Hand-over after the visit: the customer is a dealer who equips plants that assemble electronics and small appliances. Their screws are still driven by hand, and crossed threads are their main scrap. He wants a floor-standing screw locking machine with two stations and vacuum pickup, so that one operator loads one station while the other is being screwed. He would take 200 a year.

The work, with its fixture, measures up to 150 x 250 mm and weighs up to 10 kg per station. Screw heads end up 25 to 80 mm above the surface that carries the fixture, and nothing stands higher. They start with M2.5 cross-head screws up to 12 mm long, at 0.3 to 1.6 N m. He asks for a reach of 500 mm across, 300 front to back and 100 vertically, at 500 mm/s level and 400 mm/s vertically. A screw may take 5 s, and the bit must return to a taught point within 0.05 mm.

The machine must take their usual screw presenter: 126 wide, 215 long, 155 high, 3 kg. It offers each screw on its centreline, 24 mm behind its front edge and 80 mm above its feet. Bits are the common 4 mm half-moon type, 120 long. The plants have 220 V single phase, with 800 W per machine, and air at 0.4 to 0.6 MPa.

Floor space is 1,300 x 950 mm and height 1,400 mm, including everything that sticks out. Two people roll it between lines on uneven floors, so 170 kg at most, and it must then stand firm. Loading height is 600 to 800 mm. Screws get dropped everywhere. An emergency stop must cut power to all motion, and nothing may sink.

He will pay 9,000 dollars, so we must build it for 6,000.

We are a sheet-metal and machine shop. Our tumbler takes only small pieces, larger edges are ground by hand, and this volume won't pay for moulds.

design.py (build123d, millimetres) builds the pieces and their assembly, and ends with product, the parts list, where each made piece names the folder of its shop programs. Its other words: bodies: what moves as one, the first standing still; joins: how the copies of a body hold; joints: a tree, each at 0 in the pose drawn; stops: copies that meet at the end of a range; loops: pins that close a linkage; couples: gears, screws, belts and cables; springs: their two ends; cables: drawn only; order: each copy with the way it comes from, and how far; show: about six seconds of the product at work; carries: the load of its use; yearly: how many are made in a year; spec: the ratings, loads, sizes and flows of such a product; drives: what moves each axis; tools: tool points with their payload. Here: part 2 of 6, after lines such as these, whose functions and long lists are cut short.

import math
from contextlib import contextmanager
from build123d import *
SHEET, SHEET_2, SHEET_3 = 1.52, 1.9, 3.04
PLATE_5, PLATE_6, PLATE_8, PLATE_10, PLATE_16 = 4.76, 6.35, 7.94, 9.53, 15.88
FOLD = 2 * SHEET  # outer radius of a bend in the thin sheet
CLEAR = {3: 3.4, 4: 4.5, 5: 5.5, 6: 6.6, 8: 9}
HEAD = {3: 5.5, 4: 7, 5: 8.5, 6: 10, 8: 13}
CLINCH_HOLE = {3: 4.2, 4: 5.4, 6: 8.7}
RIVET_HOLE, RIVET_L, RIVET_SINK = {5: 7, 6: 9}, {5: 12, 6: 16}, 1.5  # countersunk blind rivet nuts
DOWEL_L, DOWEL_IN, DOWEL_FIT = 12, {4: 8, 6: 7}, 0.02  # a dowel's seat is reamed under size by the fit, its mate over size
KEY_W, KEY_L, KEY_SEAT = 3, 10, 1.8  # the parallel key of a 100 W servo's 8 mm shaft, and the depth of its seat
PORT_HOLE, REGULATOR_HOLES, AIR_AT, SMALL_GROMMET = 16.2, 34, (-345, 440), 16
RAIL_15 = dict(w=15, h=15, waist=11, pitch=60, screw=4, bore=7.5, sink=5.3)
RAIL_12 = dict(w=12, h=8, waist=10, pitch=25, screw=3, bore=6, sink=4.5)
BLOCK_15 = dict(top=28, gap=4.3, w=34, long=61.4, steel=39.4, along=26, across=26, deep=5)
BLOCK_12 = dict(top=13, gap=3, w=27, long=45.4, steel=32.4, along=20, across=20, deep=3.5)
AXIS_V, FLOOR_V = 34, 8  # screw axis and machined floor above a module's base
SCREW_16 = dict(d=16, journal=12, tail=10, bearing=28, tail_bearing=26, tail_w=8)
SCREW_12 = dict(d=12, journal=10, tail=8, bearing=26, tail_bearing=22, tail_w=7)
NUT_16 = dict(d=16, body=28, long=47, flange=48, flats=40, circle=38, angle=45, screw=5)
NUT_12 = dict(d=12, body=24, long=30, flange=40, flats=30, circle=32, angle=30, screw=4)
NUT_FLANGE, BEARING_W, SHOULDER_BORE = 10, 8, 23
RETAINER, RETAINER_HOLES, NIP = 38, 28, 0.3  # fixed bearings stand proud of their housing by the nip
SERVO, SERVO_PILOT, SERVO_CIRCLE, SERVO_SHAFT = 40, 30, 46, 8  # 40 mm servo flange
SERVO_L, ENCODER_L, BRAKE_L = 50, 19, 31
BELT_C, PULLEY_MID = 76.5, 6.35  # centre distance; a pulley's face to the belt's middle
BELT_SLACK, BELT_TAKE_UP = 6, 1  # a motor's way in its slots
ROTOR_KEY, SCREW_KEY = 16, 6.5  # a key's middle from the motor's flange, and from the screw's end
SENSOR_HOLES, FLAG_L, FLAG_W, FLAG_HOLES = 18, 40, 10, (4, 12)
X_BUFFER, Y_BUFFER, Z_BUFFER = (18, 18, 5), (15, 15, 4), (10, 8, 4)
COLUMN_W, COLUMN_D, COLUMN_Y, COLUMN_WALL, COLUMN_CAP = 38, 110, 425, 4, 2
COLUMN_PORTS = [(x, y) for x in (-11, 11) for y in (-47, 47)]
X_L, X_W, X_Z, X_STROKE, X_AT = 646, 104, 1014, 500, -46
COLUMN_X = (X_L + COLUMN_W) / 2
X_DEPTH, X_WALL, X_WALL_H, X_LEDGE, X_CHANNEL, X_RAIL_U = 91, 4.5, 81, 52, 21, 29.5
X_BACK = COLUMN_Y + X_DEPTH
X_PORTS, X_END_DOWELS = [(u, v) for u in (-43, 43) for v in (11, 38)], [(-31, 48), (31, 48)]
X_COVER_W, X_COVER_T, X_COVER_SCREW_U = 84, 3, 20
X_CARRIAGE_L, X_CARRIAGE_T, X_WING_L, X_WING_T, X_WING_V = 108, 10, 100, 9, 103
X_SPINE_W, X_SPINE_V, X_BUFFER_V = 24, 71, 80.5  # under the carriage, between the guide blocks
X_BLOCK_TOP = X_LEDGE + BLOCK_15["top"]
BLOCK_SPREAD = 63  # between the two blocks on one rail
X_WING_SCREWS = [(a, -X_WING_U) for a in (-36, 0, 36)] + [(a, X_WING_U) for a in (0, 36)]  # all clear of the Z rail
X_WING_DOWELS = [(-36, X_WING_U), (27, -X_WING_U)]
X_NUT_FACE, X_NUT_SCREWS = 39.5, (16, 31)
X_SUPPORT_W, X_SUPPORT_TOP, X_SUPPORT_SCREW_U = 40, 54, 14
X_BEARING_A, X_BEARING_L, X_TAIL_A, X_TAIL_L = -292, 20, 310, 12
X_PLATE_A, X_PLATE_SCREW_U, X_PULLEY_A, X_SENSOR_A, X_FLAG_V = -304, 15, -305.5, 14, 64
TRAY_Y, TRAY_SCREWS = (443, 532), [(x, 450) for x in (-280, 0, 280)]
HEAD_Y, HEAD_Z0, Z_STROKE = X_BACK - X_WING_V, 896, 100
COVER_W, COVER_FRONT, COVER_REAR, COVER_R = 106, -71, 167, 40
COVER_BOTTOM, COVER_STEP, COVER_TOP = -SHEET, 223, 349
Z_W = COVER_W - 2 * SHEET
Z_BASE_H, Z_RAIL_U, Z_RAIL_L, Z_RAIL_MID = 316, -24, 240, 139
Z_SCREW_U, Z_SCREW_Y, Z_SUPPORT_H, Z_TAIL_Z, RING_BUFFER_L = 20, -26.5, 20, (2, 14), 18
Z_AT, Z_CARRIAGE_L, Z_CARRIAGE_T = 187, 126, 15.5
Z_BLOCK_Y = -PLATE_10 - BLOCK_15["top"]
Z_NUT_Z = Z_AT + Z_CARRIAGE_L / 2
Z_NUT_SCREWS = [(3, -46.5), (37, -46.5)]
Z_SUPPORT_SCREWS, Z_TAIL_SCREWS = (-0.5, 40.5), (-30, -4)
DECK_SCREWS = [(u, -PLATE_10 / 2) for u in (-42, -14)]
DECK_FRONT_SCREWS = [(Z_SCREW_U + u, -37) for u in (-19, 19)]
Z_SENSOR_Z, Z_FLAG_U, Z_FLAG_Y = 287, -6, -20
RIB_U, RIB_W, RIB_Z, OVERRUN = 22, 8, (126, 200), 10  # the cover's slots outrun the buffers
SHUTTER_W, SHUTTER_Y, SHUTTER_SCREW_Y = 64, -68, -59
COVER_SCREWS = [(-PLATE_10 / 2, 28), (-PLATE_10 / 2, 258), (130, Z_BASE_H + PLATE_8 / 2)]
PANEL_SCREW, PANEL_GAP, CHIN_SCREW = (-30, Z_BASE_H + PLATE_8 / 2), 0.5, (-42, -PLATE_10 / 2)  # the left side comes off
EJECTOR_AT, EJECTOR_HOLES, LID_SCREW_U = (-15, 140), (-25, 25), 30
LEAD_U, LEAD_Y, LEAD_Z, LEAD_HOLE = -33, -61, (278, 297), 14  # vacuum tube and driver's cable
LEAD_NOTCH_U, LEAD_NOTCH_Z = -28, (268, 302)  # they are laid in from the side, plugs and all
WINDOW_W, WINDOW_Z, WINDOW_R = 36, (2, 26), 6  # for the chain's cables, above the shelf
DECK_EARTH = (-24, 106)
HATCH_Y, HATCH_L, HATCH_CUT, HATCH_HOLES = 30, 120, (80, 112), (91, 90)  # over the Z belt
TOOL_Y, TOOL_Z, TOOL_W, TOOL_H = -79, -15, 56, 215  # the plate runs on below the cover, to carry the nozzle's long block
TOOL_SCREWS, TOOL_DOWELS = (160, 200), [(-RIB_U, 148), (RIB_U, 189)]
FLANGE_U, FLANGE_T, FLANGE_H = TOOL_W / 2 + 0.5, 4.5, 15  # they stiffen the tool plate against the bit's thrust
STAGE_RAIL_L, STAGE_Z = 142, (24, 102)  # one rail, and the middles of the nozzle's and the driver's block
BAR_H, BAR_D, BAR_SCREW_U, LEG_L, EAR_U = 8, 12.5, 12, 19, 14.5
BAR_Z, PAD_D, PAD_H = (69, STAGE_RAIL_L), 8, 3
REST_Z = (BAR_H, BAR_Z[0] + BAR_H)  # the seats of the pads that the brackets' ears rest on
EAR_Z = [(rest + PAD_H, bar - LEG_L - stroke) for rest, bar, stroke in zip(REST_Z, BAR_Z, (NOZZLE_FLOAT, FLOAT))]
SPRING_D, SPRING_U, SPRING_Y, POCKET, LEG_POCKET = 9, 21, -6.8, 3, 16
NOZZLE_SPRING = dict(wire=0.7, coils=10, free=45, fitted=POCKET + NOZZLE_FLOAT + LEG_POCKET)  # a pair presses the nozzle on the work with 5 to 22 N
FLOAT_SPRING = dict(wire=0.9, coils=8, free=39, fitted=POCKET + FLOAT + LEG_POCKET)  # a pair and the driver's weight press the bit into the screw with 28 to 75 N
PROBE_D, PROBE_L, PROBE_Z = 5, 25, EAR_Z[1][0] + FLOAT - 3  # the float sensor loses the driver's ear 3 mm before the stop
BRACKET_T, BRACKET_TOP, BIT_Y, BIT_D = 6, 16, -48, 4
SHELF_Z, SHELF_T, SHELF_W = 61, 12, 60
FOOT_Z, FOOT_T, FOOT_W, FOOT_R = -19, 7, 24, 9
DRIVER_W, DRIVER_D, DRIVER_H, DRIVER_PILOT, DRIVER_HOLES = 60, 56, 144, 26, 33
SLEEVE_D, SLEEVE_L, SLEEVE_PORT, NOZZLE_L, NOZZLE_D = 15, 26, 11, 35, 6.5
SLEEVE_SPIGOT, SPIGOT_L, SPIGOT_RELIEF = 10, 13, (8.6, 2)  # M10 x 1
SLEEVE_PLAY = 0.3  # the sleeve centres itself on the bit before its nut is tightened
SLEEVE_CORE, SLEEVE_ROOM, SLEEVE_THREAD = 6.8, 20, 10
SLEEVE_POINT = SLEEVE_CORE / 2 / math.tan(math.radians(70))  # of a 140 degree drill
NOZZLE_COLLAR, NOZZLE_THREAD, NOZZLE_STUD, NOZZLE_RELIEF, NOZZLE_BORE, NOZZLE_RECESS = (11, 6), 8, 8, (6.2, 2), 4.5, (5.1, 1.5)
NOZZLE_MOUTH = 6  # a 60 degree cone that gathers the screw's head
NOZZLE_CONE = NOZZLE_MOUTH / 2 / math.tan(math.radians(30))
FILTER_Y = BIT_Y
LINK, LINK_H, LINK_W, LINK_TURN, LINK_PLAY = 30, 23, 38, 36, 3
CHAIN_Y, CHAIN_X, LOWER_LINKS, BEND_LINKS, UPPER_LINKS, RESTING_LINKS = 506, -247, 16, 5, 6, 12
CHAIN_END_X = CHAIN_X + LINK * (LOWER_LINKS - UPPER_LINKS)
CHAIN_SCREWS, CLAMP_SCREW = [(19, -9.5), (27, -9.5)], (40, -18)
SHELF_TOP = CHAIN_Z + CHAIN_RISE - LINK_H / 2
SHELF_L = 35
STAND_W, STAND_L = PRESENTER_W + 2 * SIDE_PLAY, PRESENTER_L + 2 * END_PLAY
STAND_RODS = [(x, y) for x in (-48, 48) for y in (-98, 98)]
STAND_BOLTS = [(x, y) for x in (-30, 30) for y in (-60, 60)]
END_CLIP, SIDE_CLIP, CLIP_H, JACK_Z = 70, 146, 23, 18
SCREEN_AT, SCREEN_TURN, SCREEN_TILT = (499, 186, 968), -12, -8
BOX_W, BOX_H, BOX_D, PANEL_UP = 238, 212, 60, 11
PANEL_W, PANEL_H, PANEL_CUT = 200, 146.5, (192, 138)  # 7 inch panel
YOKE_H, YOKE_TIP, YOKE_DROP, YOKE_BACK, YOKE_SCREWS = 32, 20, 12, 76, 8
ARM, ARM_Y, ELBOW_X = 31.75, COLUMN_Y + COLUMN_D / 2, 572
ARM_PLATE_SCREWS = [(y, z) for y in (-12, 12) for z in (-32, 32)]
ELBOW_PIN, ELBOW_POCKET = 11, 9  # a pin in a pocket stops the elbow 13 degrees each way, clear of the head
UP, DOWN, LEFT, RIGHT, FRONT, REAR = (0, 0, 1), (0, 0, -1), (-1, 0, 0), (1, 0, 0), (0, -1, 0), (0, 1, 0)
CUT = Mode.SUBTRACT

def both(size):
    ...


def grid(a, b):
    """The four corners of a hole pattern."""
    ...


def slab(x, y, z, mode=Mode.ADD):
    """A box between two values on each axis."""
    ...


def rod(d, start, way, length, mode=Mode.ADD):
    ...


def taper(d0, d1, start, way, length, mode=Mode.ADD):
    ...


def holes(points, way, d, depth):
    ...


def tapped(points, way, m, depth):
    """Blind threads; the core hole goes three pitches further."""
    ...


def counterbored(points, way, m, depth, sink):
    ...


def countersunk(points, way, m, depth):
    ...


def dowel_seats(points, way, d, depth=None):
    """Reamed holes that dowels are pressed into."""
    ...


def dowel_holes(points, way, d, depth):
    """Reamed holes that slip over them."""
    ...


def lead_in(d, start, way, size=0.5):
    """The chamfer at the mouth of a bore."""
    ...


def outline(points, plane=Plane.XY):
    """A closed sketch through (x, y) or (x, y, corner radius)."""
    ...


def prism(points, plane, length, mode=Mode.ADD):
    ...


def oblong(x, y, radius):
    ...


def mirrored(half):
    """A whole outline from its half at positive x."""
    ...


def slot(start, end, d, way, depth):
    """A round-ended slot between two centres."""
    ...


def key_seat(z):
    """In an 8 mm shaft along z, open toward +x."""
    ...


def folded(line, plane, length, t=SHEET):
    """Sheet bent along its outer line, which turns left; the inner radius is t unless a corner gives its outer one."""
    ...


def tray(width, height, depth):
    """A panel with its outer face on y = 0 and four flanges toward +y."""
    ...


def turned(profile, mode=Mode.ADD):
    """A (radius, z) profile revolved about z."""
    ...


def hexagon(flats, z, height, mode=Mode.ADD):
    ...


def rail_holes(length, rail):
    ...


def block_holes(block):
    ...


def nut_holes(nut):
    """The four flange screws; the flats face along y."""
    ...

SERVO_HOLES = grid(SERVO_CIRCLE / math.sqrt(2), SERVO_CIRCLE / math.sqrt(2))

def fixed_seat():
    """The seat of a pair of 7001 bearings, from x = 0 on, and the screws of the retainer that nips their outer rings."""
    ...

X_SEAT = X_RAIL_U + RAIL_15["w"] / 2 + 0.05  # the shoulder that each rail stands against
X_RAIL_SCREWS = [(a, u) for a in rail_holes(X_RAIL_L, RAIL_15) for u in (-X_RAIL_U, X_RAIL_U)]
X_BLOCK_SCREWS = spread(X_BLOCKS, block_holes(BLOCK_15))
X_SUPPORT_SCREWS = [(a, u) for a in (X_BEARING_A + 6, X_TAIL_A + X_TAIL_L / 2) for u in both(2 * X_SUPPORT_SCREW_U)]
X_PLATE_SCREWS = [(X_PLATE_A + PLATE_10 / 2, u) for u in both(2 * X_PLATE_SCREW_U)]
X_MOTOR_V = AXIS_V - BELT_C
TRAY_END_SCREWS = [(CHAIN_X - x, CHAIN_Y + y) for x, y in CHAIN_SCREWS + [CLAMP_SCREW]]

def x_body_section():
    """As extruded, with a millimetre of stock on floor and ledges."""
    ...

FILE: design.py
def make_x_body():
    with BuildPart() as body:
        extrude(Plane.YZ.offset(-X_L / 2) * x_body_section(), amount=X_L, dir=RIGHT)
        slab(both(X_L), both(2 * X_SEAT), (X_LEDGE, X_DEPTH), CUT)
        slab(both(X_L), both(2 * X_CHANNEL), (FLOOR_V, X_DEPTH), CUT)
        prism(oblong((-X_L, X_PLATE_A - 1), both(34), 7), Plane.XY, FLOOR_V, CUT)  # the belt's way
        holes([(a, u, X_LEDGE) for a, u in X_RAIL_SCREWS], DOWN, 4, 8)
        holes([(a, u, FLOOR_V) for a, u in X_SUPPORT_SCREWS + X_PLATE_SCREWS], DOWN, CLEAR[5], FLOOR_V)
        holes([(x, X_W / 2, X_BACK - y) for x, y in TRAY_SCREWS], FRONT, 4, X_WALL)
        holes([(x, X_W / 2, X_BACK - y) for x, y in TRAY_END_SCREWS], FRONT, 3, X_WALL + 2.5)
        for side in (-1, 1):
            holes([(side * X_L / 2, u, v) for u, v in X_PORTS], (-side, 0, 0), 6, 18)
            dowel_seats([(side * X_L / 2, u, v) for u, v in X_END_DOWELS], (-side, 0, 0), 4)
    return body.part


def x_cover_section():
    half = X_COVER_W / 2
    lines = [p for u in (-14, 14) for p in ((u - 0.8, X_COVER_T), (u, X_COVER_T - 0.6), (u + 0.8, X_COVER_T))]
    return outline([(half, 0), (-half, 0), (-half, X_COVER_T, 1), *lines, (half, X_COVER_T, 1)])


def make_x_cover():
    with BuildPart() as cover:
        length = X_L + 2 * COLUMN_W
        extrude(Plane.YZ.offset(-length / 2) * x_cover_section(), amount=length, dir=RIGHT)
        holes([(a, u, 0) for a, u in grid(2 * COLUMN_X, 2 * X_COVER_SCREW_U)], UP, CLEAR[4], X_COVER_T)
    return cover.part


def make_x_carriage():
    """Rides on four blocks; its wings pass above and below the cover."""
    with BuildPart() as carriage:
        top = X_BLOCK_TOP + X_CARRIAGE_T
        slab(both(X_CARRIAGE_L), both(X_W), (X_BLOCK_TOP, top))
        slab(both(X_CARRIAGE_L), both(X_SPINE_W), (X_SPINE_V, X_BLOCK_TOP))
        for side in (-1, 1):
            slab(both(X_WING_L), (side * X_W / 2, side * (X_W / 2 - X_WING_T)), (top, X_WING_V))
            slab(both(X_CARRIAGE_L), (side * X_W / 2, side * (X_W / 2 - X_WALL - 0.5)), (X_BLOCK_TOP, X_WALL_H + 1), CUT)  # the walls leave no gap for a finger
            tapped([(side * X_CARRIAGE_L / 2, 0, X_BUFFER_V)], (-side, 0, 0), X_BUFFER[2], 9)
        counterbored([(a, u, X_WING_V) for a, u in X_BLOCK_SCREWS], DOWN, 4, X_WING_V, X_WING_V - top + 4.4)
        counterbored([(a, 0, top) for a in X_NUT_SCREWS], DOWN, 6, top - X_SPINE_V, 6.2)
        tapped([(a, u, X_WING_V) for a, u in X_WING_SCREWS], DOWN, 4, 10)
        dowel_seats([(a, u, X_WING_V) for a, u in X_WING_DOWELS], DOWN, 4)
    return carriage.part


X_NUT_END = X_NUT_FACE - NUT_16["long"]


def make_x_nut_block():
    """Hangs the ball nut from the carriage, between the guide blocks."""
    with BuildPart() as block:
        prism(mirrored([(19.5, 15), (19.5, X_SUPPORT_TOP), (X_SPINE_W / 2, X_SUPPORT_TOP), (X_SPINE_W / 2, X_SPINE_V)]), Plane.YZ.offset(X_NUT_END), NUT_16["long"])
        seat = [(-SHEET / 2, X_SUPPORT_TOP, 5), (X_CHANNEL, X_SUPPORT_TOP), (X_CHANNEL, X_BLOCK_TOP), (-SHEET / 2, X_BLOCK_TOP)]
        prism(seat, Plane.YZ.offset(X_NUT_END), sum(FLAG_HOLES), CUT)  # for the flag
        rod(NUT_16["body"] + 0.2, (X_NUT_FACE, 0, AXIS_V), LEFT, NUT_16["long"], CUT)
        lead_in(NUT_16["body"] + 0.2, (X_NUT_FACE, 0, AXIS_V), LEFT)
        tapped([(X_NUT_FACE, u, AXIS_V + v) for u, v in nut_holes(NUT_16)], LEFT, 5, 12)
        tapped([(a, 0, X_SPINE_V) for a in X_NUT_SCREWS], DOWN, 6, 14)
        holes([(X_NUT_END + a, 0, X_FLAG_V) for a in FLAG_HOLES], FRONT, 3, 12)
    return block.part


def make_x_bearing_block():
    """Its bearings go in at x = 0."""
    with BuildPart() as block:
        slab((NIP, X_BEARING_L), both(X_SUPPORT_W), (FLOOR_V, X_SUPPORT_TOP))
        fixed_seat()
        tapped([(X_BEARING_L - 6, u, FLOOR_V) for u in both(2 * X_SUPPORT_SCREW_U)], UP, 5, 9.5)
        tapped([(X_BEARING_L - X_SENSOR_A, u, X_SUPPORT_TOP) for u in both(SENSOR_HOLES)], DOWN, 3, 6)
    return block.part


def make_x_tail_block():
    """Holds the floating 6000 bearing."""
    with BuildPart() as block:
        slab((0, X_TAIL_L), both(X_SUPPORT_W), (FLOOR_V, X_SUPPORT_TOP))
        rod(SCREW_16["tail_bearing"], (0, 0, AXIS_V), RIGHT, X_TAIL_L, CUT)
        lead_in(SCREW_16["tail_bearing"], (0, 0, AXIS_V), RIGHT)
        tapped([(X_TAIL_L / 2, u, FLOOR_V) for u in both(2 * X_SUPPORT_SCREW_U)], UP, 5, 9.5)
    return block.part


X_PLATE_W, X_PLATE_L = 50, 72


def make_x_motor_plate():
    """Stands behind the beam; its slots tension the belt."""
    with BuildPart() as plate:
        slab((0, PLATE_10), both(X_PLATE_W), (-X_PLATE_L, 0))
        far, near = X_MOTOR_V - BELT_TAKE_UP, X_MOTOR_V + BELT_SLACK
        slot((0, 0, far), (0, 0, near), SERVO_PILOT + 0.2, RIGHT, PLATE_10)
        for u, v in SERVO_HOLES:
            slot((0, u, far + v), (0, u, near + v), CLEAR[4], RIGHT, PLATE_10)
        tapped([(PLATE_10 / 2, u, 0) for u in both(2 * X_PLATE_SCREW_U)], DOWN, 5, 9.5)
        for side in (-1, 1):
            tapped([(PLATE_10 / 2, side * X_PLATE_W / 2, X_MOTOR_V)], (0, -side, 0), 3, 6)
    return plate.part


def make_x_belt_guard():
    """Closes the belt stage behind the beam's left end."""
    with BuildPart() as guard:
        half, back, end = X_PLATE_W / 2 + SHEET, -X_PLATE_L - FOLD, -X_L / 2 + 1 - X_PLATE_A
        folded([(PLATE_10, half), (end, half), (end, -half), (PLATE_10, -half)], Plane.XY.offset(back + FOLD), X_PLATE_L - 2)
        folded([(end, -2), (end, back), (PLATE_10, back)], Plane.XZ.offset(FOLD - half), 2 * (half - FOLD))
        holes([(PLATE_10 / 2, half, X_MOTOR_V)], FRONT, CLEAR[3], 2 * half)
    return guard.part


def make_chain_tray():
    """Lies on the beam and carries the chain's lower run."""
    with BuildPart() as plate:
        folded([(TRAY_Y[0], 0), (TRAY_Y[1], 0), (TRAY_Y[1], 12)], Plane.YZ.offset(1 - X_L / 2), X_L - 2)
        holes([(x, y, 0) for x, y in TRAY_SCREWS], UP, CLEAR[4], SHEET)
        holes([(x, y, 0) for x, y in TRAY_END_SCREWS], UP, CLEAR[3], SHEET)
    return plate.part


# ---------------------------------------------------------------- head
Z_RAIL_SCREWS = [Z_RAIL_MID + z for z in rail_holes(Z_RAIL_L, RAIL_15)]
Z_WING_SCREWS, Z_WING_DOWELS = [[(a, X_Z - HEAD_Z0 + u) for a, u in points] for points in (X_WING_SCREWS, X_WING_DOWELS)]
Z_BLOCK_SCREWS = [(Z_RAIL_U + u, Z_AT + middle + z) for middle in both(BLOCK_SPREAD) for z, u in block_holes(BLOCK_15)]
Z_SUPPORT_Z = Z_BASE_H - Z_SUPPORT_H
Z_BACK_SCREWS = [(u, Z_SUPPORT_Z + 6) for u in Z_SUPPORT_SCREWS] + [(u, sum(Z_TAIL_Z) / 2) for u in Z_TAIL_SCREWS]
Z_SENSOR_U = Z_FLAG_U - SHEET / 2
Z_MOTOR_Y = Z_SCREW_Y + BELT_C
Z_FRONT = Z_BLOCK_Y - Z_CARRIAGE_T
RIB_FRONT = TOOL_Y + PLATE_6
Z_RIDGE_U, Z_RIDGE_H = Z_RAIL_U + RAIL_15["w"] / 2, 2  # the shoulder that the rail stands against


def make_z_base():
    """Bolted to the X carriage; carries the Z rail and both screw supports."""
    with BuildPart() as base:
        slab(both(Z_W), (-PLATE_10, 0), (0, Z_BASE_H))
        slab((Z_RIDGE_U, Z_RIDGE_U + 3), (-PLATE_10 - Z_RIDGE_H, -PLATE_10), [Z_RAIL_MID + z for z in both(Z_RAIL_L)])
        prism(oblong((-Z_W, LEAD_NOTCH_U), LEAD_NOTCH_Z, 7), Plane.XZ, PLATE_10, CUT)
        counterbored([(u, -PLATE_10, z) for u, z in Z_WING_SCREWS], REAR, 4, PLATE_10, 4.5)
        dowel_holes([(u, -PLATE_10, z) for u, z in Z_WING_DOWELS], REAR, 4, PLATE_10)
        counterbored([(u, 0, z) for u, z in Z_BACK_SCREWS], FRONT, 4, PLATE_10, 4.5)
        holes([(Z_RAIL_U, 0, z) for z in Z_RAIL_SCREWS], FRONT, 4, PLATE_10)
        holes([(Z_SENSOR_U + u, 0, Z_SENSOR_Z) for u in both(SENSOR_HOLES)], FRONT, 3, PLATE_10)
        tapped([(*CHIN_SCREW, 0)], UP, 3, 6)
        tapped([(u, y, Z_BASE_H) for u, y in DECK_SCREWS], DOWN, 5, 9.5)
        for side in (-1, 1):
            tapped([(side * Z_W / 2, y, z) for y, z in COVER_SCREWS[:2]], (-side, 0, 0), 3, 6)
    return base.part


def make_z_bearing_block():
    """Holds the pair of 7000 bearings; the deck is their retainer."""
    with BuildPart() as block:
        slab((Z_SCREW_U - 26, Z_SCREW_U + 26), (-44, -PLATE_10), (0, Z_SUPPORT_H - NIP))
        top = (Z_SCREW_U, Z_SCREW_Y, Z_SUPPORT_H - NIP)
        rod(SCREW_12["bearing"], top, DOWN, 2 * BEARING_W - NIP, CUT)
        lead_in(SCREW_12["bearing"], top, DOWN)
        rod(18, top, DOWN, Z_SUPPORT_H, CUT)
        tapped([(u, y, Z_SUPPORT_H - NIP) for u, y in DECK_FRONT_SCREWS], DOWN, 4, 9.5)
        tapped([(u, -PLATE_10, 6) for u in Z_SUPPORT_SCREWS], FRONT, 4, 9)
    return block.part


def make_z_tail_block():
    """Holds the floating 608 bearing and stops the carriage."""
    with BuildPart() as block:
        slab((-37, Z_SCREW_U + 17), (-52, -PLATE_10), Z_TAIL_Z)
        top = (Z_SCREW_U, Z_SCREW_Y, Z_TAIL_Z[1])
        rod(SCREW_12["tail_bearing"], top, DOWN, 10.3, CUT)  # the block's screws let it be set so that the bearing floats
        rod(18, top, DOWN, Z_TAIL_Z[1], CUT)
        lead_in(SCREW_12["tail_bearing"], top, DOWN)
        tapped([(u, -PLATE_10, sum(Z_TAIL_Z) / 2) for u in Z_TAIL_SCREWS], FRONT, 4, 9)
    return block.part


def make_z_carriage():
    """Rides on two blocks; its ribs reach through the cover."""
    with BuildPart() as carriage:
        low = Z_AT - Z_CARRIAGE_L / 2
        slab((-44, 44), (Z_FRONT, Z_BLOCK_Y), (low, Z_NUT_Z))
        slab((0, 44), (Z_BLOCK_Y - 3, Z_BLOCK_Y), (low, Z_NUT_Z), CUT)  # room for the ball nut
        for u in (-RIB_U, RIB_U):
            slab((u - RIB_W / 2, u + RIB_W / 2), (RIB_FRONT, Z_FRONT), RIB_Z)
            tapped([(u, RIB_FRONT, TOOL_Z + z) for z in TOOL_SCREWS], REAR, 4, 12)
            tapped([(u, SHUTTER_SCREW_Y, RIB_Z[1])], DOWN, 3, 6)
        dowel_seats([(u, RIB_FRONT, TOOL_Z + z) for u, z in TOOL_DOWELS], REAR, 4)
        holes([(u, Z_FRONT, z) for u, z in Z_WING_SCREWS if z > low], REAR, 8.5, Z_CARRIAGE_T)  # the base's screws pass through
        counterbored([(u, Z_FRONT, z) for u, z in Z_BLOCK_SCREWS], REAR, 4, Z_CARRIAGE_T, 3.5)
        tapped([(u, y, Z_NUT_Z) for u, y in Z_NUT_SCREWS], DOWN, 5, 11)
        tapped([(Z_RAIL_U, Z_FRONT + Z_CARRIAGE_T / 2, low)], UP, 4, 7)
    return carriage.part


def make_slot_shutter():
    """Stands on the ribs and closes the cover's slots above them."""
    with BuildPart() as shutter:
        line = [(SHUTTER_Y, Z_STROKE + OVERRUN + 1), (SHUTTER_Y, 0), (Z_FRONT - 0.5, 0)]
        folded(line, Plane.YZ.offset(-SHUTTER_W / 2), SHUTTER_W)
        holes([(u, SHUTTER_SCREW_Y, 0) for u in (-RIB_U, RIB_U)], UP, CLEAR[3], SHEET)
    return shutter.part


def make_z_nut_plate():
    """Hangs the carriage from the ball nut."""
    with BuildPart() as plate:
        slab((Z_FLAG_U, 44), (Z_FRONT, -PLATE_10 - 1.5), (0, PLATE_16))
        top = (Z_SCREW_U, Z_SCREW_Y, PLATE_16)
        rod(NUT_12["body"] + 0.2, top, DOWN, PLATE_16, CUT)
        lead_in(NUT_12["body"] + 0.2, top, DOWN)
        holes([(Z_SCREW_U + u, Z_SCREW_Y + y, 0) for u, y in nut_holes(NUT_12)], UP, 4, PLATE_16)
        holes([(u, y, 0) for u, y in Z_NUT_SCREWS], UP, CLEAR[5], PLATE_16)
        tapped([(Z_FLAG_U, Z_FLAG_Y, z) for z in FLAG_HOLES], RIGHT, 3, 5.5)
    return plate.part


DECK_FRONT, DECK_REAR = COVER_FRONT + 11, COVER_REAR - SHEET


def make_z_deck():
    """Carries the Z motor, in slots that tension the belt, and the ejector; it shuts the belt off from fingers."""
    with BuildPart() as deck:
        slab(both(Z_W), (DECK_FRONT, DECK_REAR), (0, PLATE_8))
        holes([(Z_SCREW_U, Z_SCREW_Y, 0)], UP, 21, PLATE_8)
        near, far = Z_MOTOR_Y - BELT_SLACK, Z_MOTOR_Y + BELT_TAKE_UP
        slot((Z_SCREW_U, near, 0), (Z_SCREW_U, far, 0), SERVO_PILOT + 0.2, UP, PLATE_8)
        for u, y in SERVO_HOLES:
            slot((Z_SCREW_U + u, near + y, 0), (Z_SCREW_U + u, far + y, 0), CLEAR[4], UP, PLATE_8)
        holes([(u, y, 0) for u, y in DECK_SCREWS], UP, CLEAR[5], PLATE_8)
        holes([(u, y, 0) for u, y in DECK_FRONT_SCREWS] + [(EJECTOR_AT[0] + u, EJECTOR_AT[1], 0) for u in EJECTOR_HOLES], UP, CLEAR[4], PLATE_8)
        holes([(*DECK_EARTH, 0)], UP, 4, PLATE_8)
        tapped([(u, DECK_REAR, PLATE_8 / 2) for u in both(2 * LID_SCREW_U)], FRONT, 3, 6)
        for side in (-1, 1):
            tapped([(side * Z_W / 2, COVER_SCREWS[2][0], PLATE_8 / 2)], (-side, 0, 0), 3, 6)
        tapped([(-Z_W / 2, PANEL_SCREW[0], PLATE_8 / 2)], RIGHT, 3, 6)
    return deck.part


def make_head_front():
    """Underside, front and top of the head cover in one strip."""
    with BuildPart() as front:
        line = [(COVER_REAR, COVER_TOP), (COVER_FRONT, COVER_TOP, COVER_R), (COVER_FRONT, COVER_BOTTOM), (0, COVER_BOTTOM)]
        folded(line, Plane.YZ.offset(PANEL_GAP - Z_W / 2), Z_W - PANEL_GAP)
        holes([(*CHIN_SCREW, COVER_BOTTOM)], UP, CLEAR[3], SHEET)
        for u in (-RIB_U, RIB_U):
            ends = RIB_Z[0] - Z_STROKE - OVERRUN, RIB_Z[1] + OVERRUN
            prism(oblong((u - RIB_W / 2 - 1, u + RIB_W / 2 + 1), ends, 2), Plane.XZ.offset(-COVER_FRONT), -SHEET, CUT)
        prism(oblong(both(HATCH_CUT[0]), [HATCH_Y + y for y in both(HATCH_CUT[1])], 5), Plane.XY.offset(COVER_TOP), -SHEET, CUT)
        holes([(u, HATCH_Y + y, COVER_TOP) for u, y in grid(*HATCH_HOLES)], DOWN, CLINCH_HOLE[3], SHEET)
    return front.part


def make_head_hatch():
    """Comes off to tension or change the Z belt."""
    with BuildPart() as hatch:
        prism(oblong(both(Z_W - 2), both(HATCH_L), 3), Plane.XY, SHEET)
        holes([(u, y, 0) for u, y in grid(*HATCH_HOLES)], UP, CLEAR[3], SHEET)
    return hatch.part


def head_side():
    prism([(COVER_REAR, COVER_TOP), (COVER_FRONT, COVER_TOP, COVER_R), (COVER_FRONT, COVER_BOTTOM, FOLD), (0, COVER_BOTTOM), (0, COVER_STEP, 1), (COVER_REAR, COVER_STEP)], Plane.YZ, SHEET)
    holes([(0, y, z) for y, z in COVER_SCREWS], RIGHT, CLEAR[3], SHEET)


def make_head_left_side():
    """Unscrews, for the Z slide's grease, sensor and belt; the leads lie in open notches and stay connected."""
    with BuildPart() as side:
        head_side()
        holes([(0, *PANEL_SCREW)], RIGHT, CLEAR[3], SHEET)
        for z in LEAD_Z:
            slot((0, LEAD_Y, z), (0, COVER_FRONT, z), LEAD_HOLE, RIGHT, SHEET)
    return side.part


def make_head_right_side():
    with BuildPart() as side:
        head_side()
        y, z = CHAIN_Y - HEAD_Y, SHELF_TOP - HEAD_Z0
        prism(oblong([y + u for u in both(WINDOW_W)], [z + v for v in WINDOW_Z], WINDOW_R), Plane.YZ, SHEET, CUT)  # the chain's cables
    return side.part


def make_head_lid():
    """Closes the cover's rear box from behind and below."""
    with BuildPart() as lid:
        folded([(Z_MOTOR_Y + 36, COVER_STEP), (COVER_REAR, COVER_STEP), (COVER_REAR, COVER_TOP - SHEET - 0.5)], Plane.YZ.offset(0.5 - Z_W / 2), Z_W - 1)
        holes([(u, COVER_REAR, Z_BASE_H + PLATE_8 / 2) for u in both(2 * LID_SCREW_U)], FRONT, CLEAR[3], SHEET)
    return lid.part


SHELF_X = X_AT + COVER_W / 2
SHELF_END_SCREWS = [(CHAIN_END_X - x - SHELF_X, y) for x, y in CHAIN_SCREWS]


def make_chain_shelf():
    """Welded to the head cover; carries the chain's moving end."""
    with BuildPart() as shelf:
        near, far = both(LINK_W)
        prism([(0, near), (SHELF_L, near, 2), (SHELF_L, far, 2), (0, far)], Plane.XY, -SHEET_2)
        holes([(x, y, 0) for x, y in SHELF_END_SCREWS], DOWN, CLINCH_HOLE[3], SHEET_2)
    return shelf.part


# ---------------------------------------------------------------- tool
BRACKET_BACK = -BLOCK_12["top"]
BRACKET_FRONT = BRACKET_BACK - BRACKET_T
STAGE_SCREWS = [(u, z) for z, u in block_holes(BLOCK_12)]
STAGE_RAIL_SCREWS = [STAGE_RAIL_L / 2 + z for z in rail_holes(STAGE_RAIL_L, RAIL_12)]
SPRINGS_AT = [(u, SPRING_Y) for u in (-SPRING_U, SPRING_U)]
RIDGE_U, RIDGE_H, LUG_U, RAIL_NOTCH = RAIL_12["w"] / 2, 1, 16, (18, 8.5)


def make_tool_plate():
    """A channel, with a shoulder for the float rail and two lugs that the nozzle rests on."""
    with BuildPart() as plate:
        slab(both(2 * (FLANGE_U + FLANGE_T)), (-FLANGE_H, PLATE_6), (0, TOOL_H))
        slab(both(2 * FLANGE_U), (-FLANGE_H, -BAR_D), (0, TOOL_H), CUT)
        prism(mirrored([(LUG_U, 0), (LUG_U, REST_Z[0]), (FLANGE_U, REST_Z[0], 3.4), (FLANGE_U, TOOL_H)]), Plane.XZ, BAR_D, CUT)
        slab((RIDGE_U, RIDGE_U + 2), (-RIDGE_H, 0), (0, TOOL_H))
        holes([(u, 0, z) for u in (-RIB_U, RIB_U) for z in TOOL_SCREWS], REAR, CLEAR[4], PLATE_6)
        dowel_holes([(u, 0, z) for u, z in TOOL_DOWELS], REAR, 4, PLATE_6)
        holes([(0, 0, z) for z in STAGE_RAIL_SCREWS], REAR, 3, PLATE_6)
        holes([(u, y, 0) for u, y in SPRINGS_AT], UP, 3, REST_Z[0])
        holes([(-FLANGE_U, SPRING_Y, PROBE_Z)], LEFT, PROBE_D, FLANGE_T)
        counterbored([(u, PLATE_6, z + BAR_H / 2) for u in both(2 * BAR_SCREW_U) for z in BAR_Z], FRONT, 3, PLATE_6, 3.2)
    return plate.part


def make_stop_bar():
    """Bridges the rail; its legs house two springs and stop the ears of the bracket below."""
    with BuildPart() as bar:
        prism(mirrored([(EAR_U, 0, 4), (EAR_U, -LEG_L), (TOOL_W / 2, -LEG_L), (TOOL_W / 2, BAR_H)]), Plane.XZ, BAR_D)
        slab(both(RAIL_NOTCH[0]), (-RAIL_NOTCH[1], 0), (0, BAR_H), CUT)
        holes([(u, y, -LEG_L) for u, y in SPRINGS_AT], UP, SPRING_D + 0.4, LEG_POCKET)
        tapped([(u, y, BAR_H) for u, y in SPRINGS_AT], DOWN, 3, 6)
        tapped([(u, 0, BAR_H / 2) for u in both(2 * BAR_SCREW_U)], FRONT, 3, 8)
    return bar.part


def sprung_back(stage, ears, corners):
    """A bracket's back, down to these corners, and two ears for its springs and stops; the right ear lies against the guide block."""
    prism(mirrored([(TOOL_W / 2, stage + BRACKET_TOP), *corners]), Plane.XZ.offset(-BRACKET_BACK), BRACKET_T)
    for inner, outer in ((-EAR_U, -TOOL_W / 2), (BLOCK_12["w"] / 2, TOOL_W / 2)):
        slab((inner, outer), (BRACKET_BACK, -0.8), ears)
    holes([(u, y, ears[1]) for u, y in SPRINGS_AT], DOWN, SPRING_D + 0.4, POCKET)
    counterbored([(u, BRACKET_FRONT, stage + z) for u, z in STAGE_SCREWS], REAR, 3, BRACKET_T, 3.2)


def make_driver_bracket():
    with BuildPart() as bracket:
        sprung_back(STAGE_Z[1], EAR_Z[1], [(TOOL_W / 2, SHELF_Z)])
        slab(both(TOOL_W), (BIT_Y - SHELF_W / 2, BRACKET_FRONT), (SHELF_Z, SHELF_Z + SHELF_T))
        top = (0, BIT_Y, SHELF_Z + SHELF_T)
        rod(DRIVER_PILOT + 0.1, top, DOWN, SHELF_T, CUT)
        lead_in(DRIVER_PILOT + 0.1, top, DOWN)
        holes([(u, BIT_Y + y, SHELF_Z) for u, y in grid(DRIVER_HOLES, DRIVER_HOLES)], UP, CLEAR[4], SHELF_T)
        tapped([(-TOOL_W / 2, FILTER_Y, SHELF_Z + SHELF_T / 2)], RIGHT, 3, 6)
    return bracket.part


def make_nozzle_bracket():
    with BuildPart() as bracket:
        sprung_back(STAGE_Z[0], EAR_Z[0], [(TOOL_W / 2, FOOT_Z, FOOT_R)])
        slab(both(FOOT_W), (BIT_Y - FOOT_W / 2, BRACKET_FRONT), (FOOT_Z, FOOT_Z + FOOT_T))
        rod(SLEEVE_SPIGOT + 2 * SLEEVE_PLAY, (0, BIT_Y, FOOT_Z), UP, FOOT_T, CUT)
    return bracket.part

def make_vacuum_sleeve():
    """Guides the bit and leads the vacuum from two M5 ports to the nozzle; its shoulder lies on z = 0."""
    with BuildPart() as sleeve:
        r, spigot, (neck, neck_l) = SLEEVE_D / 2, SLEEVE_SPIGOT / 2, SPIGOT_RELIEF
        turned([(0, -SLEEVE_L), (r - 0.5, -SLEEVE_L), (r, 0.5 - SLEEVE_L), (r, 0), (neck / 2, 0), (neck / 2, neck_l),
                (spigot, neck_l), (spigot, SPIGOT_L - 0.7), (spigot - 0.7, SPIGOT_L), (0, SPIGOT_L)])
        rod(BIT_D + 0.02, (0, 0, SPIGOT_L), DOWN, SPIGOT_L + SLEEVE_L, CUT)
        rod(SLEEVE_CORE, (0, 0, -SLEEVE_L), UP, SLEEVE_ROOM, CUT)
        taper(SLEEVE_CORE, 0, (0, 0, SLEEVE_ROOM - SLEEVE_L), UP, SLEEVE_POINT, CUT)
        rod(NOZZLE_THREAD, (0, 0, -SLEEVE_L), UP, SLEEVE_THREAD, CUT)
        for side in (-1, 1):
            slab((side * (r - 1), side * SLEEVE_D), both(SLEEVE_D), (-SLEEVE_L, 0), CUT)  # seats of the fittings
        rod(5, (-r, 0, -SLEEVE_PORT), RIGHT, SLEEVE_D, CUT)
    return sleeve.part


def make_nozzle():
    """Its tip is coned and recessed for the head of an M2.5 screw; its collar lies under z = 0."""
    with BuildPart() as nozzle:
        r, thread, (collar, collar_l), (neck, neck_l) = NOZZLE_D / 2, NOZZLE_THREAD / 2, NOZZLE_COLLAR, NOZZLE_RELIEF
        turned([(0, -NOZZLE_L), (r, -NOZZLE_L), (r, -collar_l), (collar / 2, -collar_l), (collar / 2, 0), (neck / 2, 0), (neck / 2, neck_l),
                (thread, neck_l), (thread, NOZZLE_STUD - 0.8), (thread - 0.8, NOZZLE_STUD), (0, NOZZLE_STUD)])
        rod(NOZZLE_BORE, (0, 0, NOZZLE_STUD), DOWN, NOZZLE_L + NOZZLE_STUD, CUT)
        rod(NOZZLE_RECESS[0], (0, 0, -NOZZLE_L), UP, NOZZLE_RECESS[1], CUT)
        taper(NOZZLE_MOUTH, 0, (0, 0, -NOZZLE_L), UP, NOZZLE_CONE, CUT)
    return nozzle.part


def coil(spring):
    """The room that a fitted spring takes."""
    rod(SPRING_D, (0, 0, 0), UP, spring["fitted"])
    rod(SPRING_D - 2 * spring["wire"], (0, 0, 0), UP, spring["fitted"], CUT)


def make_nozzle_spring():
    with BuildPart() as spring:
        coil(NOZZLE_SPRING)
    return spring.part


def make_float_spring():
    with BuildPart() as spring:
        coil(FLOAT_SPRING)
    return spring.part


# ---------------------------------------------------------------- presenter's stand
END_CLIP_SCREWS, SIDE_CLIP_SCREWS = both(END_CLIP - 16), (-62, 0, 62)
END_JACKS, SIDE_JACKS = (0,), both(SIDE_CLIP - 22)  # they set the pick point under the nozzle and hold it there


def make_stand_base():
    with BuildPart() as base:
        slab(both(STAND_W - 14), both(STAND_L), (0, PLATE_10))
        holes([(x, y, 0) for x, y in STAND_RODS], UP, 6, PLATE_10)
        holes([(x, y, 0) for x, y in STAND_BOLTS], UP, CLEAR[6], PLATE_10)
    return base.part


def make_stand_plate():
    with BuildPart() as plate:
        slab(both(STAND_W), both(STAND_L), (0, PLATE_8))
        holes([(x, y, 0) for x, y in STAND_RODS], UP, CLEAR[6], PLATE_8)
        for side in (-1, 1):
            tapped([(x, side * STAND_L / 2, PLATE_8 / 2) for x in END_CLIP_SCREWS], (0, -side, 0), 3, 6)
            tapped([(side * STAND_W / 2, y, PLATE_8 / 2) for y in SIDE_CLIP_SCREWS], (-side, 0, 0), 3, 6)
    return plate.part


def clip(length, screws, jacks):
    prism(oblong(both(length), (-1, CLIP_H - 1), 3), Plane.XZ, SHEET_3)
    holes([(x, 0, PLATE_8 / 2) for x in screws], FRONT, CLEAR[3], SHEET_3)
    holes([(x, 0, JACK_Z) for x in jacks], FRONT, 3, SHEET_3)


def make_end_clip():
    with BuildPart() as strip:
        clip(END_CLIP, END_CLIP_SCREWS, END_JACKS)
    return strip.part


def make_side_clip():
    with BuildPart() as strip:
        clip(SIDE_CLIP, SIDE_CLIP_SCREWS, SIDE_JACKS)
    return strip.part


# ---------------------------------------------------------------- screen and arm
# The yoke's frame lies on the box's pivot axis; the box's, in the middle of its front.
YOKE_FRAME = Location(SCREEN_AT, (0, 0, SCREEN_TURN)) * Pos(0, BOX_D / 2, 0)
BOX_FRAME = YOKE_FRAME * Rot(SCREEN_TILT, 0, 0) * Pos(0, -BOX_D / 2, 0)
YOKE_REAR = YOKE_BACK - BOX_D / 2 + SHEET_3
FOREARM_RUN = Vector(ELBOW_X, ARM_Y) - Vector(*tuple((YOKE_FRAME * Pos(0, YOKE_REAR, 0)).position)[:2])
FOREARM_ANGLE = math.degrees(math.atan2(FOREARM_RUN.Y, FOREARM_RUN.X))
FOREARM_MITRE = FOREARM_ANGLE - 90 - SCREEN_TURN
ARM_X = COLUMN_X + COLUMN_W / 2 + PLATE_8
ARM_SCREWS = both(2 * YOKE_SCREWS)


def make_arm_plate():
    with BuildPart() as plate:
        slab((-PLATE_8, 0), both(44), both(84))
        holes([(0, y, z) for y, z in ARM_PLATE_SCREWS], LEFT, CLEAR[6], PLATE_8)
        countersunk([(-PLATE_8, 0, z) for z in ARM_SCREWS], RIGHT, 6, PLATE_8)
    return plate.part


def make_upper_arm():
    with BuildPart() as arm:
        slab((0, ELBOW_X - ARM_X + ARM / 2), both(ARM), both(ARM))
        tapped([(0, 0, z) for z in ARM_SCREWS], RIGHT, 6, 15)
        holes([(ELBOW_X - ARM_X, 0, ARM / 2)], DOWN, CLEAR[8], ARM)
        holes([(ELBOW_X - ARM_X - ELBOW_PIN, 0, -ARM / 2)], UP, ELBOW_POCKET, 6)
    return arm.part


def make_forearm():
    """From the yoke, which its mitred end carries, to the elbow bolt."""
    with BuildPart() as arm:
        lean, end = math.tan(math.radians(FOREARM_MITRE)) * ARM / 2, FOREARM_RUN.length + ARM / 2
        prism([(-lean, -ARM / 2), (end, -ARM / 2), (end, ARM / 2), (lean, ARM / 2)], Plane.XY.offset(-ARM / 2), ARM)
        tapped([(0, 0, z) for z in ARM_SCREWS], Vector(1, 0, 0).rotate(Axis.Z, -FOREARM_MITRE), 6, 15)
        holes([(FOREARM_RUN.length, 0, ARM / 2)], DOWN, CLEAR[8], ARM)
        dowel_seats([Vector(FOREARM_RUN.length, 0, ARM / 2) + Vector(-ELBOW_PIN, 0).rotate(Axis.Z, -FOREARM_ANGLE)], DOWN, 4)  # the elbow's stop pin
    return arm.part


def make_yoke():
    with BuildPart() as yoke:
        half = BOX_W / 2 + SHEET_3
        folded([(half, -14), (half, YOKE_REAR), (-half, YOKE_REAR), (-half, -14)], Plane.XY.offset(-YOKE_H), 2 * YOKE_H, SHEET_3)
        tip, (low, high) = YOKE_TIP / 2, [z - YOKE_DROP for z in both(YOKE_H)]
        leg = [(-14, -tip, 3), (8, -tip), (38, low), (YOKE_BACK, low), (YOKE_BACK, high), (38, high), (8, tip), (-14, tip, 3)]
        prism(leg, Plane.YZ.offset(-BOX_W), 2 * BOX_W, Mode.INTERSECT)
        holes([(half, 0, 0)], LEFT, CLEAR[6], 2 * half)
        holes([(0, YOKE_REAR, z - YOKE_DROP) for z in ARM_SCREWS], FRONT, CLEAR[6], SHEET_3)
    return yoke.part


def make_screen_box():
    with BuildPart() as box:
        tray(BOX_W, BOX_H, BOX_D)
        w, h = PANEL_CUT
        slab(both(w), (0, SHEET), (PANEL_UP - h / 2, PANEL_UP + h / 2), CUT)
        holes([(BOX_W / 2, BOX_D / 2, 0)], LEFT, CLEAR[6], BOX_W)
    return box.part


LID_GLAND = (60, -50, SMALL_GROMMET)


def make_screen_lid():
    """The box's back; the pivot screws hold it by its flanges."""
    with BuildPart() as lid:
        half, height = BOX_W / 2 - SHEET, BOX_H - 2 * SHEET - 1
        folded([(half, 16), (half, BOX_D), (-half, BOX_D), (-half, 16)], Plane.XY.offset(-height / 2), height)
        holes([(half, BOX_D / 2, 0)], LEFT, CLINCH_HOLE[6], 2 * half)
        holes([(LID_GLAND[0], BOX_D, LID_GLAND[1])], FRONT, LID_GLAND[2], SHEET)
    return lid.part


# ---------------------------------------------------------------- standard fasteners
KEY = {3: 2.5, 4: 3, 5: 4, 6: 5, 8: 6}


def shank(m, length, top=0):
    turned([(0, top), (m / 2, top), (m / 2, 0.1 * m - length), (0.4 * m, -length), (0, -length)])


def make_cap_screw(m, length):
    with BuildPart() as screw:
        shank(m, length)
        turned([(0, 0), (HEAD[m] / 2, 0), (HEAD[m] / 2, 0.9 * m), (HEAD[m] / 2 - 0.1 * m, m), (0, m)])
        hexagon(KEY[m], 0.45 * m, m, CUT)
    return screw.part


def make_button_screw(m, length):
    with BuildPart() as screw:
        r = {3: 5.7, 4: 7.6, 5: 9.5, 6: 10.5}[m] / 2
        shank(m, length)
        turned([(0, 0), (r, 0), (r, 0.08 * m), (0.9 * r, 0.22 * m), (0.42 * r, 0.55 * m), (0, 0.55 * m)])
        hexagon(m / 2 + 0.5, 0.2 * m, m, CUT)
    return screw.part


def make_countersunk_screw(m, length):
    with BuildPart() as screw:
        shank(m, length)
        taper(2.24 * m, m, (0, 0, 0), DOWN, 0.62 * m)
        hexagon(m / 2 + 0.5, -0.4 * m, m, CUT)
    return screw.part


def make_tapping_screw(d, length, head, height):
    with BuildPart() as screw:
        turned([(0, -length), (0.1 * d, -length), (d / 2, 0.8 * d - length), (d / 2, 0), (head / 2, 0), (head / 2, 0.55 * height), (head / 3, height), (0, height)])
        slab(both(d), both(d / 5), (height / 2, height), CUT)
        slab(both(d / 5), both(d), (height / 2, height), CUT)
    return screw.part


def make_set_screw(m, length):
    with BuildPart() as screw:
        shank(m, length)
        hexagon(m / 2, -2, 2, CUT)
    return screw.part


def make_pivot_screw():
    with BuildPart() as screw:
        turned([(0, 3.5), (4.5, 3.5), (4.5, 0), (3, 0), (3, -4), (2.5, -4), (2.5, -16), (0, -16)])
        hexagon(3, 1.2, 3, CUT)
    return screw.part


def make_nut(m, flats, height):
    with BuildPart() as nut:
        hexagon(flats, 0, height)
        rod(m, (0, 0, 0), UP, height, CUT)
    return nut.part


def make_nylon_nut(m, flats, thread, height):
    with BuildPart() as nut:
        hexagon(flats, 0, thread)
        taper(0.94 * flats, 0.8 * flats, (0, 0, thread), UP, height - thread)
        rod(m, (0, 0, 0), UP, height, CUT)
    return nut.part


def dowel(d):
    r, nose = d / 2, d / 10
    turned([(0, 0), (r - nose, 0), (r, nose), (r, DOWEL_L - nose), (r - nose, DOWEL_L), (0, DOWEL_L)])


def make_dowel(d):
    with BuildPart() as pin:
        dowel(d)
    return pin.part


def make_diamond_pin():
    """The second pin of a pair that stands far apart; its head is relieved along x."""
    with BuildPart() as pin:
        dowel(6)
        for side in (-1, 1):
            prism([(side * 0.8, 3), (side * 2.2, 0), (side * 0.8, -3), (side * 4, -3), (side * 4, 3)], Plane.XY.offset(DOWEL_IN[6]), DOWEL_L, CUT)
    return pin.part


def make_parallel_key():
    """It lies along x, on z = 0."""
    with BuildPart() as key:
        with BuildSketch():
            SlotOverall(KEY_L, KEY_W)
        extrude(amount=KEY_W)
    return key.part


def make_weld_stud():
    """ISO 13918 PT, M4 x 10; its flange stands on z = 0."""
    with BuildPart() as pin:
        turned([(0, 0), (2.75, 0), (2.75, 1), (2, 1), (2, 9.6), (1.6, 10), (0, 10)])
    return pin.part


def make_ring(bore, outside, height):
    with BuildPart() as ring:
        rod(outside, (0, 0, 0), UP, height)
        rod(bore, (0, 0, 0), UP, height, CUT)
    return ring.part


def make_rivet_nut(m):
    """Its head lies flush at z = 0; the neck that folds behind the wall when it is set is drawn straight"""
    with BuildPart() as nut:
        r, neck, length = RIVET_HOLE[m] / 2, m / 2 + 0.3, RIVET_L[m]
        turned([(neck, 0), (r + RIVET_SINK, 0), (r, -RIVET_SINK), (r, 0.4 - length), (r - 0.4, -length), (m / 2, -length), (m / 2, -0.4 * length), (neck, -0.4 * length)])
    return nut.part


def make_clinch_nut(m, d, height):
    with BuildPart() as nut:
        rod(d, (0, 0, 0), UP, height)
        rod(CLINCH_HOLE[m], (0, 0, 0), DOWN, 0.9)
        rod(m, (0, 0, -1), UP, height + 1, CUT)
    return nut.part


# ---------------------------------------------------------------- bought drive parts
def rail_section(rail, play=0.0):
    w, waist, h = rail["w"] / 2 + play, rail["waist"] / 2 + play, rail["h"]
    return mirrored([(w, 0), (w, 0.4 * h), (waist, 0.5 * h), (waist, 0.7 * h), (w, 0.8 * h), (w, h + play)])


def make_guide_rail(rail, length):
    with BuildPart() as guide:
        prism(rail_section(rail), Plane.YZ.offset(-length / 2), length)
        points = [(x, 0, rail["h"]) for x in rail_holes(length, rail)]
        holes(points, DOWN, rail["screw"] + 0.5, rail["h"])
        holes(points, DOWN, rail["bore"], rail["sink"])
    return guide.part


def make_guide_block(rail, block):
    with BuildPart() as runner:
        slab(both(block["steel"]), both(block["w"]), (block["gap"], block["top"]))
        slab(both(block["long"]), both(block["w"] - 1), (block["gap"], block["top"] - 0.5))  # end caps with their wipers
        prism(rail_section(rail, 0.03), Plane.YZ.offset(-block["long"]), 2 * block["long"], CUT)
        holes([(x, y, block["top"]) for x, y in block_holes(block)], DOWN, rail["screw"], block["deep"])
    return runner.part


def make_ball_screw(screw, length, journal, drive, keyed=False):
    """The shoulder of the fixed bearings lies on z = 0, the ball track above it."""
    with BuildPart() as shaft:
        r, j, t, seat = screw["d"] / 2, screw["journal"] / 2, screw["tail"] / 2, length + screw["tail_w"]
        turned([(0, -journal - drive), (SERVO_SHAFT / 2 - 0.4, -journal - drive), (SERVO_SHAFT / 2, 0.4 - journal - drive), (SERVO_SHAFT / 2, -journal), (j, -journal), (j, 0), (r, 0), (r, length), (t, length),
                (t, seat), (t - 0.2, seat), (t - 0.2, seat + 1.1), (t, seat + 1.1), (t, seat + 2.6), (0, seat + 2.6)])
        if keyed:
            key_seat(SCREW_KEY - journal - drive)
    return shaft.part


def make_ball_nut(nut):
    """The flange seats on z = 0, with the body below it."""
    with BuildPart() as runner:
        rod(nut["flange"], (0, 0, 0), UP, NUT_FLANGE)
        slab(both(nut["flange"]), both(nut["flats"]), (0, NUT_FLANGE), Mode.INTERSECT)
        rod(nut["body"], (0, 0, 0), DOWN, nut["long"])
        rod(nut["d"], (0, 0, NUT_FLANGE), DOWN, NUT_FLANGE + nut["long"], CUT)
        holes([(x, y, 0) for x, y in nut_holes(nut)], UP, CLEAR[nut["screw"]], NUT_FLANGE)
    return runner.part


def make_inner_ring(bore, outside, width):
    return make_ring(bore, bore + 0.32 * (outside - bore), width)


def make_outer_ring(bore, outside, width):
    """With its balls and seals, which lie 0.3 under the faces."""
    with BuildPart() as ring:
        inner, lip, r = bore / 2 + 0.16 * (outside - bore) + 0.05, outside / 2 - 0.16 * (outside - bore), outside / 2
        turned([(inner, 0.3), (lip, 0.3), (lip, 0), (r, 0), (r, width), (lip, width), (lip, width - 0.3), (inner, width - 0.3)])
    return ring.part


def make_lock_nut(m, outside, height):
    with BuildPart() as nut:
        add(make_ring(m, outside, height))
        with PolarLocations(outside / 2, 4):
            Box(3, 3, 2 * height, mode=CUT)
    return nut.part


def make_circlip(shaft):
    with BuildPart() as ring:
        add(make_ring(shaft - 0.4, shaft + 3.6, 1))
        slab((0, shaft), both(2), (0, 1), CUT)
    return ring.part


def servo_barrel(top, length):
    half = SERVO / 2
    prism(mirrored([(7, -half), (half, -7), (half, 7), (7, half)]), Plane.XY.offset(top), -length)


def make_servo_case():
    """Flange, stator and power socket; the flange's face lies on z = 0."""
    with BuildPart() as case:
        prism(oblong(both(SERVO), both(SERVO), 3), Plane.XY, -5)
        servo_barrel(-5, SERVO_L - 5)
        rod(SERVO_PILOT, (0, 0, 0), UP, 2.5)
        slab(both(14), (SERVO / 2, SERVO / 2 + 12), (-SERVO_L, 15 - SERVO_L))
        holes([(x, y, 0) for x, y in SERVO_HOLES], DOWN, CLEAR[4], 5)
        rod(SERVO_SHAFT + 0.1, (0, 0, 2.5), DOWN, SERVO_L + 2.5, CUT)
        rod(19, (0, 0, -10), DOWN, SERVO_L - 10, CUT)
    return case.part


def make_servo_rotor(keyed=False):
    with BuildPart() as rotor:
        rod(SERVO_SHAFT, (0, 0, 25), DOWN, 25 + SERVO_L - 1)
        rod(18, (0, 0, -10.1), DOWN, SERVO_L - 16)  # magnets
        if keyed:
            key_seat(ROTOR_KEY)
    return rotor.part


def make_servo_brake():
    with BuildPart() as brake:
        servo_barrel(0, BRAKE_L)
    return brake.part


def make_servo_encoder():
    with BuildPart() as encoder:
        servo_barrel(0, ENCODER_L)
        slab(both(14), (SERVO / 2, SERVO / 2 + 12), (-15, -2))
    return encoder.part


COUPLING_L, COUPLING_SCREWS = 28, [(8, 4.5, 5), (8, 4.5, 23)]


def make_coupling():
    """Two slit hubs, each with a screw across its slit, and the discs between them."""
    with BuildPart() as coupling:
        turned([(SERVO_SHAFT / 2, 0), (12.5, 0), (12.5, 11), (9, 11), (9, 17), (12.5, 17), (12.5, COUPLING_L), (SERVO_SHAFT / 2, COUPLING_L)])
        for z in (0, 17):
            slab((0, 13), both(1), (z, z + 11), CUT)
        holes(COUPLING_SCREWS, REAR, 6, 10)
        holes(COUPLING_SCREWS, FRONT, CLEAR[3], 4.5)
        holes(COUPLING_SCREWS, FRONT, 3, 16)
    return coupling.part


def make_home_sensor():
    """The flag passes along x through its slot."""
    with BuildPart() as sensor:
        slab(both(7), both(24), (0, 3))
        slab(both(7), both(12), (3, 16))
        slab(both(7), both(5), (4, 16), CUT)
        holes([(0, y, 0) for y in both(SENSOR_HOLES)], UP, 3.2, 3)
    return sensor.part


def make_float_sensor():
    """An inductive switch in a threaded barrel; its face lies on z = 0."""
    with BuildPart() as sensor:
        rod(PROBE_D, (0, 0, 0), UP, PROBE_L)
    return sensor.part


def make_stud_buffer(d, length, m):
    with BuildPart() as buffer:
        turned([(0, -1.5 * m), (m / 2, -1.5 * m), (m / 2, 0), (d / 2, 0), (d / 2 - length / 8, length), (0, length)])
    return buffer.part


def make_tapped_buffer(d, length, m):
    with BuildPart() as buffer:
        turned([(m / 2, 0), (d / 2, 0), (d / 2 - length / 8, length), (0, length), (0, 1.5 * m), (m / 2, 1.5 * m)])
    return buffer.part


# ---------------------------------------------------------------- cable chain
CHEEK, WALL_IN, WALL_MID = LINK_H / 2, LINK_W / 2 - 6.5, LINK_W / 2 - 3.1
LINK_LEAN, LINK_RELIEF = [CHEEK * math.tan(math.radians(turn / 2)) for turn in (LINK_TURN + LINK_PLAY, LINK_PLAY)]


def chain_walls(start, end, eye=None, pin=None):
    """Two side walls; an eye joins the link before, a pin the link after."""
    lean = [LINK_LEAN if joint is not None else 0 for joint in (eye, pin)]
    side = [(start + LINK_RELIEF, -CHEEK), (end - LINK_RELIEF, -CHEEK), (end - 0.1, 0), (end - 0.1 - lean[1], CHEEK), (start + 0.1 + lean[0], CHEEK), (start + 0.1, 0)]
    for s in (-1, 1):
        out = (0, s, 0)
        prism(side, Plane.XZ.offset(-s * WALL_IN), s * (WALL_IN - LINK_W / 2))
        if eye is not None:
            rod(LINK_H + 0.4, (eye, s * WALL_IN, 0), out, WALL_MID - WALL_IN + 0.1, CUT)
            rod(LINK_H - 0.2, (eye, s * (WALL_MID + 0.1), 0), out, LINK_W / 2 - WALL_MID - 0.1)
            rod(8, (eye, s * WALL_IN, 0), out, LINK_W, CUT)
        if pin is not None:
            rod(LINK_H + 0.4, (pin, s * (WALL_MID - 0.1), 0), out, LINK_W, CUT)
            rod(LINK_H - 0.2, (pin, s * WALL_IN, 0), out, WALL_MID - WALL_IN - 0.1)
            rod(7.8, (pin, s * WALL_IN, 0), out, LINK_W / 2 - WALL_IN - 0.3)


def make_chain_link():
    """From its eye at the origin along x; the chain bends toward +z."""
    with BuildPart() as link:
        chain_walls(0, LINK, eye=0, pin=LINK)
        slab((LINK_RELIEF, LINK - LINK_RELIEF), both(2 * WALL_IN - 0.4), (-CHEEK, 2.5 - CHEEK))
        for z in (-CHEEK, CHEEK - 2.5):
            slab((12, LINK - 12), both(2 * WALL_IN), (z, z + 2.5))
    return link.part


def make_chain_fixed_end():
    with BuildPart() as end:
        chain_walls(-32, 0, pin=0)
        slab((LINK_RELIEF - 32, -12), both(2 * WALL_IN), (-CHEEK, 2.5 - CHEEK))
        holes([(-x, y, -CHEEK) for x, y in CHAIN_SCREWS], UP, CLEAR[3], 2.5)
    return end.part


def make_chain_moving_end():
    with BuildPart() as end:
        chain_walls(0, 32, eye=0)
        slab((12, 31.9), both(2 * WALL_IN), (CHEEK - 2.5, CHEEK))
        holes([(x, y, CHEEK) for x, y in CHAIN_SCREWS], DOWN, CLEAR[3], 2.5)
    return end.part


def make_cable_clamp():
    """Grips the cables where they enter the chain."""
    with BuildPart() as clamp:
        side = Plane.YZ.offset(-5)
        prism(oblong(both(27), (0, 20.5), 4), side, 10)
        slab(both(10), (CLAMP_SCREW[1] - 5, 0), (0, 2.5))
        prism(oblong(both(23), (2.5, 18.5), 2), side, 10, CUT)
        holes([(0, CLAMP_SCREW[1], 0)], UP, CLEAR[3], 2.5)
    return clamp.part


def make_cable_tie():
    """Round the shelf and the cables that leave the chain."""
    with BuildPart() as tie:
        side, half = Plane.YZ.offset(-1.8), LINK_W / 2
        prism(mirrored([(half + 1.2, -SHEET_2 - 1.2, 1), (half + 1.2, 0.3), (11.8, 19.4, 3)]), side, 3.6)
        prism(mirrored([(half, -SHEET_2), (half, 0), (11, 18.2, 2)]), side, 3.6, CUT)
        slab(both(6.2), both(6.4), (-SHEET_2 - 4.6, -SHEET_2))
    return tie.part


def make_column_cap(window):
    with BuildPart() as cap:
        prism(oblong(both(COLUMN_W), both(COLUMN_D), 1), Plane.XY, COLUMN_CAP)
        for x, y in COLUMN_PORTS:
            rod(6.9, (x, y, 0), DOWN, 8)  # a ribbed peg that gives in the column's bore, drawn smooth
        if window:  # for the chain's cables
            prism(oblong((-11, COLUMN_W), (12, 40), 4), Plane.XY, COLUMN_CAP, CUT)
    return cap.part


# ---------------------------------------------------------------- driver and pneumatics
DRIVER_HEAD, DRIVER_CAP, SOCKET_H, PLUG_H, CHUCK_END, BIT_GRIP, BIT_L = 12, 4, 16, 77, -56, 28, 120
